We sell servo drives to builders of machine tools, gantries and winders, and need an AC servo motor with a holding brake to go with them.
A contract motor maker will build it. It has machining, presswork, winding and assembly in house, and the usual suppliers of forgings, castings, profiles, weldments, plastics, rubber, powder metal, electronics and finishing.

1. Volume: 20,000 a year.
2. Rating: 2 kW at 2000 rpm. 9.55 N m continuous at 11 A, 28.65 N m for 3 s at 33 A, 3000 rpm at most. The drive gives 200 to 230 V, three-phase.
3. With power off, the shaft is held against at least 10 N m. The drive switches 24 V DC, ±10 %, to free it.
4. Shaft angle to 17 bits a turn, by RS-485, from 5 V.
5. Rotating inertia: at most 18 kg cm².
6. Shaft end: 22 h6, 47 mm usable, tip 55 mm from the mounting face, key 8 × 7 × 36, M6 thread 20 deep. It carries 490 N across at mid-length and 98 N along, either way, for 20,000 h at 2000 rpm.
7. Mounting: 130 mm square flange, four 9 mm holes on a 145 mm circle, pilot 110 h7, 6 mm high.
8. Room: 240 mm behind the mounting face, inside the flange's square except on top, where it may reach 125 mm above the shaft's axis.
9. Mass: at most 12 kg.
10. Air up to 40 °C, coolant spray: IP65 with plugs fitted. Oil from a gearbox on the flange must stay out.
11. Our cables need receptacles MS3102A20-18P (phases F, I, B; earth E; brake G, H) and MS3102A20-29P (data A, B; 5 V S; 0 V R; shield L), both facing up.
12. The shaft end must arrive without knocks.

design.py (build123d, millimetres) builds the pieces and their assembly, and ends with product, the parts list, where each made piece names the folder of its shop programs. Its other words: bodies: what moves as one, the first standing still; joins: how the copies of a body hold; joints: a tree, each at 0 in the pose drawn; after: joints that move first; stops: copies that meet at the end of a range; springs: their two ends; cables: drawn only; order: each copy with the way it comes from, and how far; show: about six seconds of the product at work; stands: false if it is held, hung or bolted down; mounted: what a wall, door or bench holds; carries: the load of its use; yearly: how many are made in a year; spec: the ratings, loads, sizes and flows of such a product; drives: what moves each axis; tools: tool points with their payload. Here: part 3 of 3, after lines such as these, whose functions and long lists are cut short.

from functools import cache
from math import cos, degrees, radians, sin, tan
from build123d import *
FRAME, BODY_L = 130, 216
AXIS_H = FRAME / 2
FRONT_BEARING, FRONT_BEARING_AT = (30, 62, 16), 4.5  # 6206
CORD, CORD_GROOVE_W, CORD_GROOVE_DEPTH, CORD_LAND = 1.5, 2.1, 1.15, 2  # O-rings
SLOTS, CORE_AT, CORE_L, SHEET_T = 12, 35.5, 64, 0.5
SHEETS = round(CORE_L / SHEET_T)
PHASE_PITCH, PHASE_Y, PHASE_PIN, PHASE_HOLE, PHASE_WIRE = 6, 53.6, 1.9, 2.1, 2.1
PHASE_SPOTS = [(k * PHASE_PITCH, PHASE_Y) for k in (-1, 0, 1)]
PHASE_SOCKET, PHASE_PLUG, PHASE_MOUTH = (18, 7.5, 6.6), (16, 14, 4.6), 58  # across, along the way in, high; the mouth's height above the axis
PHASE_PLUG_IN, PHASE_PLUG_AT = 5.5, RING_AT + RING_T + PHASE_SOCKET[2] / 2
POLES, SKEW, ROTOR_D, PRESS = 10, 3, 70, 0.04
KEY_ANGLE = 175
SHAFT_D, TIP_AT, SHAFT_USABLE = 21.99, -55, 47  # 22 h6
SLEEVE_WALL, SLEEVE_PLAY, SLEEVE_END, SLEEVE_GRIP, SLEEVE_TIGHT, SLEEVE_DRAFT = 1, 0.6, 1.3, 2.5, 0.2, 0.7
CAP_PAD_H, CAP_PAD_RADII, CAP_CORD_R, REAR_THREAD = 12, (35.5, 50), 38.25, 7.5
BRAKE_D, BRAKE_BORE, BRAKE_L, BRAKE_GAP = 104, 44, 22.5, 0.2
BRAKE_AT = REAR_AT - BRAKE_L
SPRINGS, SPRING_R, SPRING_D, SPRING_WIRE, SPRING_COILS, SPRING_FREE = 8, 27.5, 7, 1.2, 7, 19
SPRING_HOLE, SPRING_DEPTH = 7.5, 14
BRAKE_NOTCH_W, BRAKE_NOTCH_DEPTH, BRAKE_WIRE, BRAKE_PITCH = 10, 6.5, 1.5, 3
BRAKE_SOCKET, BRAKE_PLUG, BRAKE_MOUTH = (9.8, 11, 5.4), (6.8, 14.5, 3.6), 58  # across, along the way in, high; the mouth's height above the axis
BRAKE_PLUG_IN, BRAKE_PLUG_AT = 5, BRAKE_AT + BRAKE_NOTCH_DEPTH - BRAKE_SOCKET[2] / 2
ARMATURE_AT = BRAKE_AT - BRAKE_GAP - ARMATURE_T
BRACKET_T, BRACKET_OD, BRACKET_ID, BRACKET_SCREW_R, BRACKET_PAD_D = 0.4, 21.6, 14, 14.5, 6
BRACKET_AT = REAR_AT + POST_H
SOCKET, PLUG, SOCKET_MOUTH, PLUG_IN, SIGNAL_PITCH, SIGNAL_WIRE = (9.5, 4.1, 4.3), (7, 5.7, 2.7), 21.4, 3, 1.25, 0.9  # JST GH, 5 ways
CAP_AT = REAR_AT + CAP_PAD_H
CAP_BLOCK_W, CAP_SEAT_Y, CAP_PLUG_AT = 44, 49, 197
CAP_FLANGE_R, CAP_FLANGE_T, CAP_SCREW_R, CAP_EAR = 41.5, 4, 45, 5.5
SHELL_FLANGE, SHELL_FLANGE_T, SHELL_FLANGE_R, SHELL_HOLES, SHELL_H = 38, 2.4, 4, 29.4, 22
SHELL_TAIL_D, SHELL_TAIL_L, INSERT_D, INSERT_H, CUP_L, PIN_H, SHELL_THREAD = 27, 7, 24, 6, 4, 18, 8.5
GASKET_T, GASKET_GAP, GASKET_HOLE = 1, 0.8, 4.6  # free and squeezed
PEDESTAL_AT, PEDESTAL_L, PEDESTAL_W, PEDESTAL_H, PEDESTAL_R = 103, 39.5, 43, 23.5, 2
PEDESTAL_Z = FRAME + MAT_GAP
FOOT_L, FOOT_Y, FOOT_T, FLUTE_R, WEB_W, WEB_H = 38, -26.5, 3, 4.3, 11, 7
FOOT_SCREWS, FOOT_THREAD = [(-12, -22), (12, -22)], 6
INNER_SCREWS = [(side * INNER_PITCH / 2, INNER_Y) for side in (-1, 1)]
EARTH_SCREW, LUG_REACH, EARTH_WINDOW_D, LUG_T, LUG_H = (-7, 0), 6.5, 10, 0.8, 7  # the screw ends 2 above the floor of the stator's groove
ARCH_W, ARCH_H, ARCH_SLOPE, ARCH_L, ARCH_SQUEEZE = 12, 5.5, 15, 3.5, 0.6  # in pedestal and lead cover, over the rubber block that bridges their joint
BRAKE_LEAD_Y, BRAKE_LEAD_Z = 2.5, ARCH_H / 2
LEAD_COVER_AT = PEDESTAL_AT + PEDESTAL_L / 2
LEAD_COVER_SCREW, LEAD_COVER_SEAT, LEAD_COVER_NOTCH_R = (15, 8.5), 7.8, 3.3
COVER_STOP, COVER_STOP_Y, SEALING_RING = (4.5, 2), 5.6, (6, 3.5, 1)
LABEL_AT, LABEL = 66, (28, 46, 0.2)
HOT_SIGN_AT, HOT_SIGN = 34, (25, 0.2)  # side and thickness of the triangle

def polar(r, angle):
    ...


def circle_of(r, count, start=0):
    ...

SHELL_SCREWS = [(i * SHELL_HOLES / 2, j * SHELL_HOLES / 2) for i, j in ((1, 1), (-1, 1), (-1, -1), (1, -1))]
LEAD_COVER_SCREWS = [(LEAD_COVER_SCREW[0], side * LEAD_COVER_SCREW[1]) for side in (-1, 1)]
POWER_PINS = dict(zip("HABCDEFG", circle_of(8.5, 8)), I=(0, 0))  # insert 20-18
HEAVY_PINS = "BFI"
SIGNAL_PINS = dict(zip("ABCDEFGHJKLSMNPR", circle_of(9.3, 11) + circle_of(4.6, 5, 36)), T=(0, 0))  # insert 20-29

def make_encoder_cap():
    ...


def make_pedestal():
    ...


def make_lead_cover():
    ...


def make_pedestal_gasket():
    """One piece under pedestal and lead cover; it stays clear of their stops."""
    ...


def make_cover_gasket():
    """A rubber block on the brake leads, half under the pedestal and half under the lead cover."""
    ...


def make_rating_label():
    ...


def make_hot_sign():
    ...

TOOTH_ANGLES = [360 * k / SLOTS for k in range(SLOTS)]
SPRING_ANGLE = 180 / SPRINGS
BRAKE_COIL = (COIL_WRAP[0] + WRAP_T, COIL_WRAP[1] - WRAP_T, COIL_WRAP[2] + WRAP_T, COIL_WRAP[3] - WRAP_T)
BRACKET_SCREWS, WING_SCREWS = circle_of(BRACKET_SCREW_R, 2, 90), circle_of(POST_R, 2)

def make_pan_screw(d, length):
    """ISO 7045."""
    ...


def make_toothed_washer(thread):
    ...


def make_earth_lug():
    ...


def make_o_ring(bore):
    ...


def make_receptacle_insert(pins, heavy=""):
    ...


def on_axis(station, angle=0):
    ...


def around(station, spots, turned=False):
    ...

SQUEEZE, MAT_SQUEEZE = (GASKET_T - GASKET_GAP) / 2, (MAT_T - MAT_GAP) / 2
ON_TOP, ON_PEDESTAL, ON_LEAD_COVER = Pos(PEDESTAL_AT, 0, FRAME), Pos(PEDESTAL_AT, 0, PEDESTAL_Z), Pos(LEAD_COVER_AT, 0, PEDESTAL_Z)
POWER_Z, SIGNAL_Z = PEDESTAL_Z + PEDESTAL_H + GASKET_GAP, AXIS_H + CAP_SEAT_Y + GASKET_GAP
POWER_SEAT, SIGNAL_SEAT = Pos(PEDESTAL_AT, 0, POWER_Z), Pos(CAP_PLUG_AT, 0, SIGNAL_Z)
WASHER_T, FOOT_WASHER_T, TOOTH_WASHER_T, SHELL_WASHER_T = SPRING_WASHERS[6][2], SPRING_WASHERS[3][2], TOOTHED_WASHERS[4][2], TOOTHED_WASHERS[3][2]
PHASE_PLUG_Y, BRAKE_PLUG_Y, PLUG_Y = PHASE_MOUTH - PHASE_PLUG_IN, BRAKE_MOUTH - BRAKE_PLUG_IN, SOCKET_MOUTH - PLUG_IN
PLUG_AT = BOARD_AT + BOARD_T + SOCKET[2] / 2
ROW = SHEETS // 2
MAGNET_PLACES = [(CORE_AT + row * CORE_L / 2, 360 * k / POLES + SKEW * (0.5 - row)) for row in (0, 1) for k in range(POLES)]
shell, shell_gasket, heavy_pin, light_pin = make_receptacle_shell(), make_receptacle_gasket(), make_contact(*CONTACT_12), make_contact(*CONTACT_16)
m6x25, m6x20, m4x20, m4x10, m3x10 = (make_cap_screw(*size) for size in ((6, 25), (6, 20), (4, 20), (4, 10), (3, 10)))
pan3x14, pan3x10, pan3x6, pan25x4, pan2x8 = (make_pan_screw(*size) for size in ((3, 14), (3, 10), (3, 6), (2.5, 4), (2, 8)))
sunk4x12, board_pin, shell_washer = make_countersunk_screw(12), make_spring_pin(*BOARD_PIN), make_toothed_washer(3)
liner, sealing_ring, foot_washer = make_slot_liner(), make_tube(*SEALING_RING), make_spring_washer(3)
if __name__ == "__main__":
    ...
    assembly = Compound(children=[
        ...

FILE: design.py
        *[place * pan25x4 for place in around(BRACKET_AT, BRACKET_SCREWS, True)],  # Bracket screw
        *[place * pan3x6 for place in around(BRACKET_AT + BRACKET_T, WING_SCREWS)],  # Wing screw
        on_axis(CAP_AT - CORD_GROOVE_DEPTH / 2) * make_o_ring(2 * CAP_CORD_R - CORD),  # Cap O-ring-1
        on_axis(CAP_AT) * make_encoder_cap(),  # Encoder cap-1
        *[place * m4x10 for place in around(CAP_AT + CAP_FLANGE_T, circle_of(CAP_SCREW_R, 4, 45))],  # Cap screw
        ON_TOP * Pos(*EARTH_SCREW) * make_toothed_washer(4),  # Toothed washer-1
        ON_TOP * Pos(*EARTH_SCREW, TOOTH_WASHER_T) * make_earth_lug(),  # Earth lug-1
        ON_TOP * Pos(*EARTH_SCREW, TOOTH_WASHER_T + LUG_T) * make_pan_screw(4, 6),  # Earth screw-1
        ON_TOP * Pos(0, 0, -MAT_SQUEEZE) * make_pedestal_gasket(),  # Pedestal gasket-1
        ON_PEDESTAL * make_pedestal(),  # Pedestal-1
        *[ON_PEDESTAL * Pos(*spot, FOOT_T) * foot_washer for spot in FOOT_SCREWS + INNER_SCREWS],  # Pedestal washer
        *[ON_PEDESTAL * Pos(*spot, FOOT_T + FOOT_WASHER_T) * m3x10 for spot in FOOT_SCREWS + INNER_SCREWS],  # Pedestal screw
        ON_LEAD_COVER * Pos(-ARCH_L, 0, 0) * Location(Plane.YZ) * make_cover_gasket(),  # Cover gasket-1
        ON_LEAD_COVER * make_lead_cover(),  # Lead cover-1
        *[ON_LEAD_COVER * Pos(*spot, LEAD_COVER_SEAT) * sealing_ring for spot in LEAD_COVER_SCREWS],  # Sealing ring
        *[ON_LEAD_COVER * Pos(*spot, LEAD_COVER_SEAT + SEALING_RING[2]) * pan3x14 for spot in LEAD_COVER_SCREWS],  # Lead cover screw
        *[seat * Pos(0, 0, SQUEEZE - GASKET_T) * shell_gasket for seat in (POWER_SEAT, SIGNAL_SEAT)],  # Receptacle gasket
        POWER_SEAT * shell,  # Power receptacle-1
        POWER_SEAT * make_receptacle_insert(POWER_PINS, HEAVY_PINS),  # Power insert-1
        *[POWER_SEAT * Pos(*POWER_PINS[name]) * heavy_pin for name in HEAVY_PINS],  # Phase contact
        *[POWER_SEAT * Pos(*spot) * light_pin for name, spot in POWER_PINS.items() if name not in HEAVY_PINS],  # Power contact
        SIGNAL_SEAT * shell,  # Encoder receptacle-1
        SIGNAL_SEAT * make_receptacle_insert(SIGNAL_PINS),  # Encoder insert-1
        *[SIGNAL_SEAT * Pos(*spot) * light_pin for spot in SIGNAL_PINS.values()],  # Signal contact
        *[seat * Pos(*spot, SHELL_FLANGE_T) * shell_washer for seat in (POWER_SEAT, SIGNAL_SEAT) for spot in SHELL_SCREWS],  # Receptacle washer
        *[seat * Pos(*spot, SHELL_FLANGE_T + SHELL_WASHER_T) * pan3x10 for seat in (POWER_SEAT, SIGNAL_SEAT) for spot in SHELL_SCREWS],  # Receptacle screw
        Pos(LABEL_AT, 0, FRAME) * make_rating_label(),  # Rating label-1
        Pos(HOT_SIGN_AT, 0, FRAME) * make_hot_sign(),  # Hot sign-1
    ])


# ---------------------------------------------------------------- the product
def copies(name, count, first=1):
    return [f"{name}-{k}" for k in range(first, first + count)]


def made(folder, material, finish, **more):
    return {"folder": folder, "material": material, "finish": finish, **more}


def bought(name, finish, **more):
    return {"bought": name, "finish": finish, **more}


def put(what, way=None, travel=0, **more):
    return {"put": [what] if isinstance(what, str) else what, **({"from": way, "travel": travel} if way else {}), **more}


def group(name, *steps):
    return {"group": name, "steps": list(steps)}


def wire(d, colour, *points):
    return {"d": d, "finish": f"{colour} plastic", "through": [["frame", list(spot), list(way)] for spot, way in points]}


FRONT, REAR, UP = [-1, 0, 0], [1, 0, 0], [0, 0, 1]
PAINT, BLACK_STEEL = "#2e2a28 paint", "blackened steel"
POWER_UNIT = "receptacle MS3102A20-18P, 9 contacts, 23 A 500 V"
SIGNAL_UNIT = "receptacle MS3102A20-29P, 17 contacts, 13 A 500 V"

pieces = {
    "Housing": made("housing", "aluminium 6063-T6", PAINT),  # on all six painted pieces, seats, joint faces and the earth spot are masked and stay bright
    "Front shield": made("front_shield", "aluminium A380", PAINT),  # mounting face and pilot stay bright too
    "Rear shield": made("rear_shield", "aluminium A380", PAINT),
    "Encoder cap": made("encoder_cap", "aluminium A380", PAINT),
    "Pedestal": made("pedestal", "aluminium A380", PAINT),
    "Lead cover": made("lead_cover", "aluminium A380", PAINT),
    "Bearing retainer": made("bearing_retainer", "mild steel S235", "zinc steel"),
    "Stator lamination": made("stator_lamination", "electrical steel M400-50A", "steel"),  # the strip comes with an insulating coat of bonding varnish
    "Tooth insulator": made("tooth_insulator", "PBT-GF30 V0", "#e8e2d0 plastic"),
    "Connection ring": made("connection_ring", "FR4", "green plastic"),
    "Shaft": made("shaft", "steel C45", "steel"),
    "Rotor lamination": made("rotor_lamination", "electrical steel M400-50A", "steel"),  # the same strip
    "Balance plate": made("balance_plate", "stainless steel 304", "stainless steel"),
    "Shipping sleeve": made("shipping_sleeve", "LDPE", "#0a7cc0 plastic", flexible=True),
    "Brake body": made("brake_body", "mild steel S235", "zinc steel"),
    "Brake spring": made("brake_spring", "spring steel", "steel"),
    "Brake armature": made("brake_armature", "mild steel S235", "steel"),
    "Brake plate": made("brake_plate", "steel C45", "steel"),
    "Brake spacer": made("brake_spacer", "sintered stainless steel", "stainless steel"),
    "Brake disc": made("brake_disc", "stainless steel 304", "stainless steel"),
    "Brake lining": made("brake_lining", "bakelite", "#5a4632 plastic"),  # a phenolic friction compound with fibre and fillers
    "Brake hub": made("brake_hub", "sintered steel", "steel"),
    "Encoder housing": made("encoder_housing", "aluminium A380", "aluminium"),
    "Encoder hub": made("encoder_hub", "stainless steel 303", "stainless steel"),
    "Lamp holder": made("lamp_holder", "PC", "black plastic"),
    "Encoder board": made("encoder_board", "FR4", "green plastic"),
    "Encoder cover": made("encoder_cover", "PC V0", "black plastic"),
    "Encoder bracket": made("encoder_bracket", "stainless spring steel 301", "stainless steel"),
    "Pedestal gasket": made("pedestal_gasket", "silicone", "black rubber"),  # solid, 40 Shore A, as is the next: the housing under them reaches 100 C
    "Cover gasket": made("cover_gasket", "silicone", "black rubber"),
    "Rating label": made("rating_label", "PET", "#e6e6e6 plastic"),
    "Coil": bought("enamelled copper wire 1.4, class F, 26 turns wound on the tooth", "copper", material="copper", grams=65),  # six are wound each way round, and the stator is dipped in varnish
    "Slot liner": bought("aramid slot paper NMN 0.25, class F", "#e9dfc4 plastic", material="aramid paper", grams=0.9),
    "Magnet": bought("NdFeB N42SH arc magnet 20 x 4 x 32", "nickel", material="NdFeB", grams=15.8),
    "Retaining tape": bought("resin-bonded glass banding tape 0.25", "#c9b870 plastic", material="glass fibre", grams=7),
    "Brake coil": bought("enamelled copper wire 0.4, 880 turns, brake coil 24 V 19 W", "copper", material="copper", grams=241),  # self-bonding wire, wound on a mandrel
    "Coil wrap": bought("glass cloth insulating tape 0.15, class F", "#e9e4d4 plastic", material="glass fibre", grams=5),
    "Brake potting": bought("epoxy potting resin", "black plastic", material="epoxy", grams=5),
    "Code disc": bought("glass code disc 33.2 x 12 x 1, 512 lines with nonius tracks", "clear", material="glass", grams=2),
    "Encoder lamp": bought("collimated infrared encoder LED iC-TL85, TO-18 with lens, 850 nm, legs formed", "steel", material="steel", grams=0.4),
    "Encoder socket": bought("JST SM05B-GHS-TB socket, 1 A 50 V", "#efe9d8 plastic", material="PA6", grams=0.3),
    "Encoder plug": bought("JST GHR-05V plug, 1 A 50 V", "white plastic", material="PA6", grams=0.2),
    "Phase socket": bought("keyed right-angle board socket, 3 ways at 6 pitch, 35 A 500 V, for 130 C", "#efe9d8 plastic", material="PA6-GF30 V0", grams=3),
    "Phase plug": bought("keyed latching plug, 3 ways at 6 pitch, 35 A 500 V, for 130 C", "white plastic", material="PA6-GF30 V0", grams=3),
    "Brake socket": bought("keyed socket, 2 ways at 3 pitch, 5 A 250 V", "black plastic", material="PA6", grams=0.7),
    "Brake plug": bought("keyed latching plug, 2 ways at 3 pitch, 5 A 250 V", "black plastic", material="PA6", grams=0.5),
    "Earth lug": bought("ring terminal M4, 1.5 mm2, bent 90 degrees", "tin", material="copper", grams=1),
    "Front bearing outer ring": bought("ball bearing 6206-2RS, 30 x 62 x 16", "steel", material="steel", grams=130),
    "Front bearing inner ring": bought("ball bearing 6206-2RS, 30 x 62 x 16", "steel", material="steel", grams=70),
    "Rear bearing outer ring": bought("ball bearing 6204-2RS, 20 x 47 x 14", "steel", material="steel", grams=72),
    "Rear bearing inner ring": bought("ball bearing 6204-2RS, 20 x 47 x 14", "steel", material="steel", grams=34),
    "Encoder bearing outer ring": bought("ball bearing 6701-ZZ, 12 x 18 x 4", "steel", material="steel", grams=2),
    "Encoder bearing inner ring": bought("ball bearing 6701-ZZ, 12 x 18 x 4", "steel", material="steel", grams=1),
    "Wave washer": bought("wave spring washer 40 x 46 x 0.5, four waves, free height 3, 120 N at 2", BLACK_STEEL, material="spring steel", flexible=True),
    "Encoder wave washer": bought("wave spring washer 15 x 17.8 x 0.2, three waves, free height 2.5, 10 N at 2", BLACK_STEEL, material="spring steel", flexible=True),
    "Gap shim": bought("shim ring DIN 988 4 x 8 x 0.1", "steel", material="steel"),
    "Stator pin": bought("spring pin ISO 8752 4 x 6", BLACK_STEEL, material="spring steel"),
    "Shield pin": bought("spring pin ISO 8752 4 x 10", BLACK_STEEL, material="spring steel"),
    "Stub pin": bought("spring pin ISO 8752 2 x 6", BLACK_STEEL, material="spring steel"),
    "Board pin": bought("spring pin ISO 8752 1.5 x 5", BLACK_STEEL, material="spring steel"),
    "Bearing circlip": bought("circlip DIN 471 30 x 1.5", BLACK_STEEL, material="spring steel", flexible=True),
    "Hub circlip": bought("circlip DIN 471 25 x 1.2", BLACK_STEEL, material="spring steel", flexible=True),
    "Shaft key": bought("parallel key DIN 6885 8 x 7 x 36, one end round", "steel", material="steel C45"),
    "Hub key": bought("parallel key DIN 6885 A 8 x 7 x 18", "steel", material="steel C45"),
    "Oil seal": bought("shaft seal DIN 3760 28 x 47 x 7, FKM", "#5a3028 rubber", material="rubber FKM", grams=14),
    "Front O-ring": bought("ORING 113x1.5", "black rubber", material="rubber NBR"),
    "Rear O-ring": bought("ORING 118x1.5", "black rubber", material="rubber NBR"),
    "Cap O-ring": bought("ORING 75x1.5", "black rubber", material="rubber NBR"),
    "Bearing O-ring": bought("ORING 46.5x1.5", "black rubber", material="rubber NBR"),
    "Sealing ring": bought("sealing ring DIN 7603 A 3.5 x 6 x 1, fibre", "black plastic", material="vulcanised fibre", grams=0.03),
    "Receptacle gasket": bought("flange gasket for shell size 20, 1 thick", "black rubber", material="rubber CR"),
    "Hot sign": bought("self-adhesive hot-surface sign ISO 7010 W017, side 25", "yellow plastic", material="PET"),
    "Power receptacle": bought(POWER_UNIT, PAINT, material="aluminium", grams=22),
    "Power insert": bought(POWER_UNIT, "black plastic", material="bakelite", grams=8),
    "Phase contact": bought(POWER_UNIT, "gold", material="brass"),
    "Power contact": bought(POWER_UNIT, "gold", material="brass"),
    "Encoder receptacle": bought(SIGNAL_UNIT, PAINT, material="aluminium", grams=22),
    "Encoder insert": bought(SIGNAL_UNIT, "black plastic", material="bakelite", grams=8),
    "Signal contact": bought(SIGNAL_UNIT, "gold", material="brass"),
    "Spring washer": bought("spring washer DIN 7980 M6", BLACK_STEEL, material="spring steel"),
    "Pedestal washer": bought("spring washer DIN 7980 M3", BLACK_STEEL, material="spring steel"),
    "Toothed washer": bought("toothed washer DIN 6797 A M4", "zinc steel", material="spring steel"),
    "Receptacle washer": bought("toothed washer DIN 6797 A M3", BLACK_STEEL, material="spring steel"),
    # Screws that have no lock washer go in with thread-locker
    "Front screw": bought("ISO4762 M6x25", BLACK_STEEL),
    "Rear screw": bought("ISO4762 M6x20", BLACK_STEEL),
    "Retainer screw": bought("ISO10642 M4x12", BLACK_STEEL),
    "Brake screw": bought("ISO4762 M4x10", BLACK_STEEL),
    "Brake plate screw": bought("ISO4762 M4x20", BLACK_STEEL),
    "Encoder centre screw": bought("ISO4762 M4x12", BLACK_STEEL),
    "Cap screw": bought("ISO4762 M4x10", BLACK_STEEL),
    "Pedestal screw": bought("ISO4762 M3x10", BLACK_STEEL),
    "Lead cover screw": bought("ISO7045 M3x14", BLACK_STEEL),
    "Receptacle screw": bought("ISO7045 M3x10", BLACK_STEEL),
    "Wing screw": bought("ISO7045 M3x6", "zinc steel"),
    "Bracket screw": bought("ISO7045 M2.5x4", "zinc steel"),
    "Board screw": bought("ISO7045 M2x8", "zinc steel"),
    "Earth screw": bought("ISO7045 M4x6", "zinc steel"),
}

stacks = [copies("Stator lamination", SHEETS, 1 + k * SHEETS) for k in range(SLOTS)]
rotor_sheets, magnets = copies("Rotor lamination", SHEETS), copies("Magnet", 2 * POLES)
rotor_stacks = [rotor_sheets[:ROW], rotor_sheets[ROW:]]
power_unit = ["Power receptacle-1", "Power insert-1", *copies("Phase contact", 3), *copies("Power contact", 6)]
signal_unit = ["Encoder receptacle-1", "Encoder insert-1", *copies("Signal contact", len(SIGNAL_PINS))]
rotor = [
    "Shaft-1", "Shaft key-1", "Shipping sleeve-1", "Bearing circlip-1", "Front bearing inner ring-1", "Rear bearing inner ring-1", *copies("Balance plate", 2),
    *rotor_sheets, *magnets, "Retaining tape-1", "Hub key-1", "Brake hub-1", "Hub circlip-1", "Brake disc-1", "Brake lining-1", "Stub pin-1",
    "Encoder hub-1", "Code disc-1", "Encoder centre screw-1", *copies("Encoder bearing inner ring", 2),
]

joins = [
    *[[a, b, "glue"] for stack in stacks for a, b in zip(stack, stack[1:])],  # bonding varnish
    [stacks[0][ROW], "Housing-1", "press"],  # the housing is shrunk on the ring of all twelve segments, which butt flank to flank
    *[[sheet, "Housing-1", "glue"] for stack in stacks for sheet in stack[ROW // 2::ROW]],  # epoxy for 150 C in both bands of the seat; it sets in the housing's heat
    *[[f"Coil-{k + 1}", liner, "glue"] for k in range(SLOTS) for liner in copies("Slot liner", 2, 2 * k + 1)],  # the dipping varnish
    *[[f"Tooth insulator-{2 * k + n}", stack[end], "glue"] for k, stack in enumerate(stacks) for n, end in ((1, 0), (2, -1))],  # the same
    *[[f"Coil-{k + 1}", insulator, "tie"] for k in range(SLOTS) for insulator in copies("Tooth insulator", 2, 2 * k + 1)],
    *[[copy, "Connection ring-1", "solder"] for copy in [*copies("Coil", SLOTS), "Phase socket-1"]],
    *[[a, b, "glue"] for stack in rotor_stacks for a, b in zip(stack, stack[1:])],  # bonding varnish
    *[[stack[0], "Shaft-1", "glue"] for stack in rotor_stacks],  # their tabs carry the torque
    *[[copy, "Shaft-1", "press"] for copy in copies("Balance plate", 2) + ["Front bearing inner ring-1", "Rear bearing inner ring-1", "Shipping sleeve-1"]],
    *[[copy, "Shaft-1", "press"] for copy in ("Shaft key-1", "Hub key-1", "Brake hub-1", "Stub pin-1")],
    *[[pin, "Housing-1", "press"] for pin in ("Stator pin-1", "Shield pin-1")],
    *[[pin, "Encoder housing-1", "press"] for pin in copies("Board pin", 2)],
    *[[copy, rotor_stacks[k // POLES][ROW // 2], "glue"] for k, copy in enumerate(magnets)],
    *[["Retaining tape-1", copy, "glue"] for copy in magnets],  # cured on
    ["Brake lining-1", "Brake disc-1", "overmould"],
    ["Brake potting-1", "Brake body-1", "glue"],
    ["Brake potting-1", "Coil wrap-1", "glue"],
    ["Coil wrap-1", "Brake coil-1", "glue"],
    ["Brake socket-1", "Brake body-1", "glue"],  # bedded in the same resin
    ["Oil seal-1", "Front shield-1", "press"],
    *[[ring, "Encoder housing-1", "glue"] for ring in copies("Encoder bearing outer ring", 2)],
    *[[ring, "Encoder hub-1", "glue"] for ring in copies("Encoder bearing inner ring", 2)],
    ["Code disc-1", "Encoder hub-1", "glue"],
    ["Lamp holder-1", "Encoder housing-1", "glue"],
    ["Encoder lamp-1", "Encoder board-1", "solder"],
    ["Encoder socket-1", "Encoder board-1", "solder"],
    *[[f"{name} plug-1", f"{name} socket-1", "press"] for name in ("Phase", "Brake", "Encoder")],  # they also latch
    ["Rating label-1", "Housing-1", "glue"],  # self-adhesive
    ["Hot sign-1", "Housing-1", "glue"],  # the same
]

order = [
    put("Housing-1"),
    put("Stator pin-1", UP, 10),
    put("Shield pin-1", REAR, 10),
    *[group(
        f"segment {k + 1}", put(stack[0]), *[put(sheet, REAR, 1) for sheet in stack[1:]],
        *[put(f"Slot liner-{2 * k + n}", [0, *polar(1, TOOTH_ANGLES[k] + side)], 12) for n, side in ((1, 90), (2, -90))],
        put(f"Tooth insulator-{2 * k + 1}", FRONT, 6), put(f"Tooth insulator-{2 * k + 2}", REAR, 6), put(f"Coil-{k + 1}", in_place="wound"),
    ) for k, stack in enumerate(stacks)],
    group("wired ring", put("Connection ring-1"), put("Phase socket-1", REAR, 5)),
    group("stator", put("@segment 1"), *[put(f"@segment {k}", REAR, 90) for k in range(2, SLOTS + 1)], put("@wired ring", REAR, 10)),
    put("@stator", REAR, 140),  # a band clamp keeps the ring closed until it enters the hot housing, with epoxy on its back, along the pin, with the socket on top
    *[group(f"rotor stack {k + 1}", put(stack[0]), *[put(sheet, REAR, 1) for sheet in stack[1:]]) for k, stack in enumerate(rotor_stacks)],
    group(
        "rotor", put("Shaft-1"), put("Balance plate-1", REAR, 170), put("@rotor stack 1", REAR, 165), put("@rotor stack 2", REAR, 135),
        *[put(copy, [0, *polar(1, KEY_ANGLE + angle)], 8) for copy, (_, angle) in zip(magnets, MAGNET_PLACES)],
        put("Balance plate-2", REAR, 100), put("Retaining tape-1", in_place="wound"),
        put(["Hub key-1", "Stub pin-1"], [0, *polar(1, KEY_ANGLE)], 10), put("Brake hub-1", REAR, 75), put("Hub circlip-1", REAR, 52),
    ),
    group(
        "front end", put("Front shield-1"), put(["Front bearing outer ring-1", "Front bearing inner ring-1"], REAR, 25), put("Bearing retainer-1", REAR, 10),
        put(copies("Retainer screw", 3), REAR, 25), put("Front O-ring-1", REAR, 10), put("@rotor", REAR, 85), put("Bearing circlip-1", FRONT, 62),
    ),
    put("@front end", FRONT, 180),
    put(copies("Spring washer", 4), FRONT, 12),
    put(copies("Front screw", 4), FRONT, 35),
    group("friction disc", put("Brake disc-1"), put("Brake lining-1", FRONT, 8)),
    group("wrapped coil", put("Brake coil-1"), put("Coil wrap-1", in_place="wound")),
    group(
        "brake", put("Brake body-1"), put("@wrapped coil", FRONT, 20), put("Brake socket-1", FRONT, 10), put("Brake potting-1", in_place="poured"),
        put(copies("Brake spring", SPRINGS), FRONT, 20), put(copies("Brake spacer", 3), FRONT, 12), put("Brake armature-1", FRONT, 15), put("@friction disc", FRONT, 12),
        put(copies("Gap shim", 3), FRONT, 5), put("Brake plate-1", FRONT, 10), put(copies("Brake plate screw", 3), FRONT, 25),  # a mandrel centres the disc meanwhile
    ),
    group(
        "rear end", put("Rear shield-1"), put("Bearing O-ring-1", FRONT, 15), put("Wave washer-1", FRONT, 25), put(["Rear bearing outer ring-1", "Rear bearing inner ring-1"], FRONT, 25),
        put("Rear O-ring-1", FRONT, 10), put("@brake", FRONT, 15), put(copies("Brake screw", 3), REAR, 25),
    ),
    put("@rear end", REAR, 80),  # the shaft is turned until the spline meshes; then a sleeve presses the bearing home by its inner ring
    put(copies("Spring washer", 4, 5), REAR, 10),
    put(copies("Rear screw", 4), REAR, 25),
    put("Oil seal-1", FRONT, 60),
    put("Pedestal gasket-1", UP, 12),
    put(["Phase plug-1", "Brake plug-1"], UP, 20),  # the harness comes soldered to its receptacle and threaded through the pedestal
    put("Toothed washer-1", UP, 5),
    put("Earth lug-1", UP, 5),
    put("Earth screw-1", UP, 15),
    put("Cover gasket-1", UP, 10),
    put("Pedestal-1", UP, 12),
    put(copies("Pedestal washer", 4), UP, 25),
    put(copies("Pedestal screw", 4), UP, 35),
    put("Lead cover-1", UP, 30),
    put(copies("Sealing ring", 2), UP, 8),
    put(copies("Lead cover screw", 2), UP, 20),
    put("Receptacle gasket-1", UP, 5),
    put(power_unit, UP, 15),
    put(copies("Receptacle washer", 4), UP, 25),
    put(copies("Receptacle screw", 4), UP, 30),
    group("lamp", put("Lamp holder-1"), put("Encoder lamp-1", FRONT, 20)),
    group("board", put("Encoder board-1"), put("Encoder socket-1", REAR, 5)),
    group(
        "encoder", put("Encoder housing-1"), put(copies("Board pin", 2), REAR, 8), put(["Encoder bearing outer ring-1", "Encoder bearing inner ring-1"], REAR, 18),
        put("Encoder wave washer-1", REAR, 15), put(["Encoder bearing outer ring-2", "Encoder bearing inner ring-2"], REAR, 18),
        put("@lamp", REAR, 18), put("Encoder hub-1", REAR, 22), put("Code disc-1", REAR, 10), put("@board", REAR, 8), put("Encoder cover-1", REAR, 10),
        put(copies("Board screw", 3), REAR, 15), put("Encoder bracket-1", FRONT, 5), put(copies("Bracket screw", 2), FRONT, 8),
    ),
    put("@encoder", REAR, 20),
    put("Encoder centre screw-1", REAR, 30),
    put(copies("Wing screw", 2), REAR, 35),
    put("Encoder plug-1", UP, 12),  # then, with the brake freed, direct current from U to V and W locks the rotor, and the encoder stores that angle as its zero
    put("Cap O-ring-1", REAR, 42),
    put("Encoder cap-1", REAR, 45),
    put(copies("Cap screw", 4), REAR, 50),
    put("Receptacle gasket-2", UP, 5),
    put(signal_unit, UP, 15),
    put(copies("Receptacle washer", 4, 5), UP, 25),
    put(copies("Receptacle screw", 4, 5), UP, 30),
    put("Shaft key-1", [0, *polar(1, KEY_ANGLE)], 10),
    put("Rating label-1", UP, 5),
    put("Hot sign-1", UP, 5),
    put("Shipping sleeve-1", FRONT, 52),
]


def power_cup(pin):
    return PEDESTAL_AT + POWER_PINS[pin][0], POWER_PINS[pin][1], POWER_Z - SHELL_TAIL_L - CUP_L


def phase_lead(k, pin, colour):
    return wire(PHASE_WIRE, colour, ((PHASE_PLUG_AT, PHASE_SPOTS[k][0], AXIS_H + PHASE_PLUG_Y + PHASE_PLUG[1]), UP), (power_cup(pin), UP))


def brake_tail(side, colour):
    y = side * BRAKE_PITCH / 2
    return wire(BRAKE_WIRE, colour, ((BRAKE_PLUG_AT, y, AXIS_H + BRAKE_COIL[1]), UP), ((BRAKE_PLUG_AT, y, AXIS_H + BRAKE_MOUTH - BRAKE_SOCKET[1]), UP))


def brake_lead(side, pin, colour):
    y, top, bend = side * BRAKE_PITCH / 2, AXIS_H + BRAKE_PLUG_Y + BRAKE_PLUG[1], 3 * BRAKE_WIRE
    block = [((LEAD_COVER_AT + end * ARCH_L, side * BRAKE_LEAD_Y, PEDESTAL_Z + BRAKE_LEAD_Z), FRONT) for end in (1, -1)]
    return wire(BRAKE_WIRE, colour, ((BRAKE_PLUG_AT, y, top), UP), ((BRAKE_PLUG_AT - bend, y, top + bend), FRONT), *block, (power_cup(pin), UP))


LOOP_R, LOOP_W, LOOP_ANGLES = 28, 12, (55, 15)  # the encoder's leads hang in a loop beside it, so that the cap comes off before they are unplugged


def in_loop(x, angle, heading):
    y, z = polar(LOOP_R, angle)
    return (x, y, AXIS_H + z), (0, *polar(1, angle + heading))


def signal_lead(k, pin, colour):
    start = (PLUG_AT, (k - 2) * SIGNAL_PITCH, AXIS_H + PLUG_Y + PLUG[1])
    cup = (CAP_PLUG_AT + SIGNAL_PINS[pin][0], SIGNAL_PINS[pin][1], SIGNAL_Z - SHELL_TAIL_L - CUP_L)
    down, up = start[0] + (2 - k) * SIGNAL_PITCH, start[0] - LOOP_W - (2 - k) * SIGNAL_PITCH
    turn = LOOP_ANGLES[1] - degrees((down - up) / 2 / LOOP_R)
    return wire(
        SIGNAL_WIRE, colour, (start, UP), ((down, start[1] + LOOP_R - PLUG_Y - PLUG[1], AXIS_H + LOOP_R), (0, 1, 0)), *[in_loop(down, angle, -90) for angle in LOOP_ANGLES],
        (in_loop((down + up) / 2, turn, 0)[0], FRONT), *[in_loop(up, angle, 90) for angle in LOOP_ANGLES[::-1]], (cup, UP),
    )


def spring_ends(spot):
    return {"from": ["frame", [BRAKE_AT + SPRING_DEPTH, spot[0], AXIS_H + spot[1]]], "to": ["armature", [BRAKE_AT - BRAKE_GAP, spot[0], AXIS_H + spot[1]]]}


EARTH_FOOT = (PEDESTAL_AT + EARTH_SCREW[0], EARTH_SCREW[1] - LUG_REACH, FRAME + TOOTH_WASHER_T + LUG_H)

product = {
    "name": "AC servo motor 130, 2 kW, with brake",
    "yearly": 20000,
    "pieces": pieces,
    "bodies": {"frame": ["Housing-1"], "rotor": rotor, "armature": ["Brake armature-1"]},  # the lined disc also floats 0.1 along its hub when the brake opens
    "joins": joins,
    "joints": [
        {"name": "shaft", "type": "hinge", "on": "frame", "moves": "rotor", "at": [FRONT_BEARING_AT, 0, AXIS_H], "axis": REAR, "after": {"brake": BRAKE_GAP}},
        {"name": "brake", "type": "slide", "on": "frame", "moves": "armature", "at": [ARMATURE_AT, 0, AXIS_H], "axis": REAR, "range": [0, BRAKE_GAP]},  # the brake coil pulls it open, the springs close it
    ],
    "stops": [{"joint": "brake", "at": BRAKE_GAP, "between": ["Brake armature-1", "Brake body-1"]}, {"joint": "brake", "at": 0, "between": ["Brake armature-1", "Brake lining-1"]}],
    "springs": [{"copy": f"Brake spring-{k + 1}", **spring_ends(spot)} for k, spot in enumerate(circle_of(SPRING_R, SPRINGS, SPRING_ANGLE))],
    "drives": [{"joint": "shaft", "by": ["Coil-1", "Magnet-1"], "rated": 9.55, "peak": 28.65, "speed": 18000, "brake": True}],  # all twelve coils and twenty magnets; rated to 2000 rpm, 3000 at most

    "tools": [{"on": "Shaft-1", "at": [TIP_AT + SHAFT_USABLE / 2, 0, AXIS_H], "payload_kg": 50}],
    # Rails, all from the separate servo drive, which also holds the fuses, the overload trip and the stop circuit: a stop cuts the phases and the 24 V, and the springs close the brake.
    #   Phases, 220 V, 11 A (33 A peak for 3 s): power contacts F, I, B; red, white and black 1.5 mm2 PTFE leads; phase plug; connection ring; twelve coils in star.
    #   Earth: power contact E; green 1.5 mm2 lead; lug on the housing. Shields, cap and pedestal are screwed down on bare metal, and the power receptacle on the
    #     pedestal's bare pads, with toothed washers that bite through its paint; the lead cover has only the 24 V leads under it.
    #   Brake, 24 V, 0.8 A, from the drive's brake relay with its surge absorber: power contacts G, H; yellow and blue leads; brake plug; brake coil.
    #   Encoder, 5 V, 0.1 A: signal contacts S, R; brown and blue leads. RS-485 data on A, B; white and pink leads. Shield on L; grey lead. All to the board's J1.
    # The solder cups are sleeved, and the leads to the power receptacle are cut 25 longer than drawn, so that it tips aside for the pedestal's screws
    "cables": [
        phase_lead(0, "F", "red"), phase_lead(1, "I", "white"), phase_lead(2, "B", "black"),
        wire(PHASE_WIRE, "green", (EARTH_FOOT, UP), (power_cup("E"), UP)),
        brake_lead(-1, "G", "yellow"), brake_lead(1, "H", "blue"), brake_tail(-1, "yellow"), brake_tail(1, "blue"),
        *[signal_lead(k, *lead) for k, lead in enumerate((("L", "grey"), ("R", "blue"), ("A", "white"), ("S", "brown"), ("B", "pink")))],
    ],
    "order": order,
    "show": [
        {"move": {"brake": BRAKE_GAP}, "seconds": 0.4},
        {"move": {"shaft": 90}, "seconds": 0.7},
        {"move": {"shaft": 180}, "seconds": 0.7},
        {"move": {"shaft": 900}, "seconds": 2, "steady": True},
        {"move": {"shaft": 0}, "seconds": 2},
        {"move": {"brake": 0}, "seconds": 0.4},
    ],
    "carries": [{"on": ["Shaft-1"], "newtons": 490}],
    "stands": False,
    "mounted": ["Front shield-1"],
    "spec": {
        "size": [BODY_L - TIP_AT + SLEEVE_END, FRAME, None],
        "grams": 9200,
        "volts": 220,
        "watts": 2000,
        "ip": 65,
        "mates": [["Front shield-1", "PCD 145"], ["Shaft-1", "M6"]],
        "loads": [{"on": "Shaft-1", "newtons": 98, "way": REAR, "at": [TIP_AT, 0, AXIS_H]}, {"joint": "shaft", "newton_metres": 28.65}],
    },
}
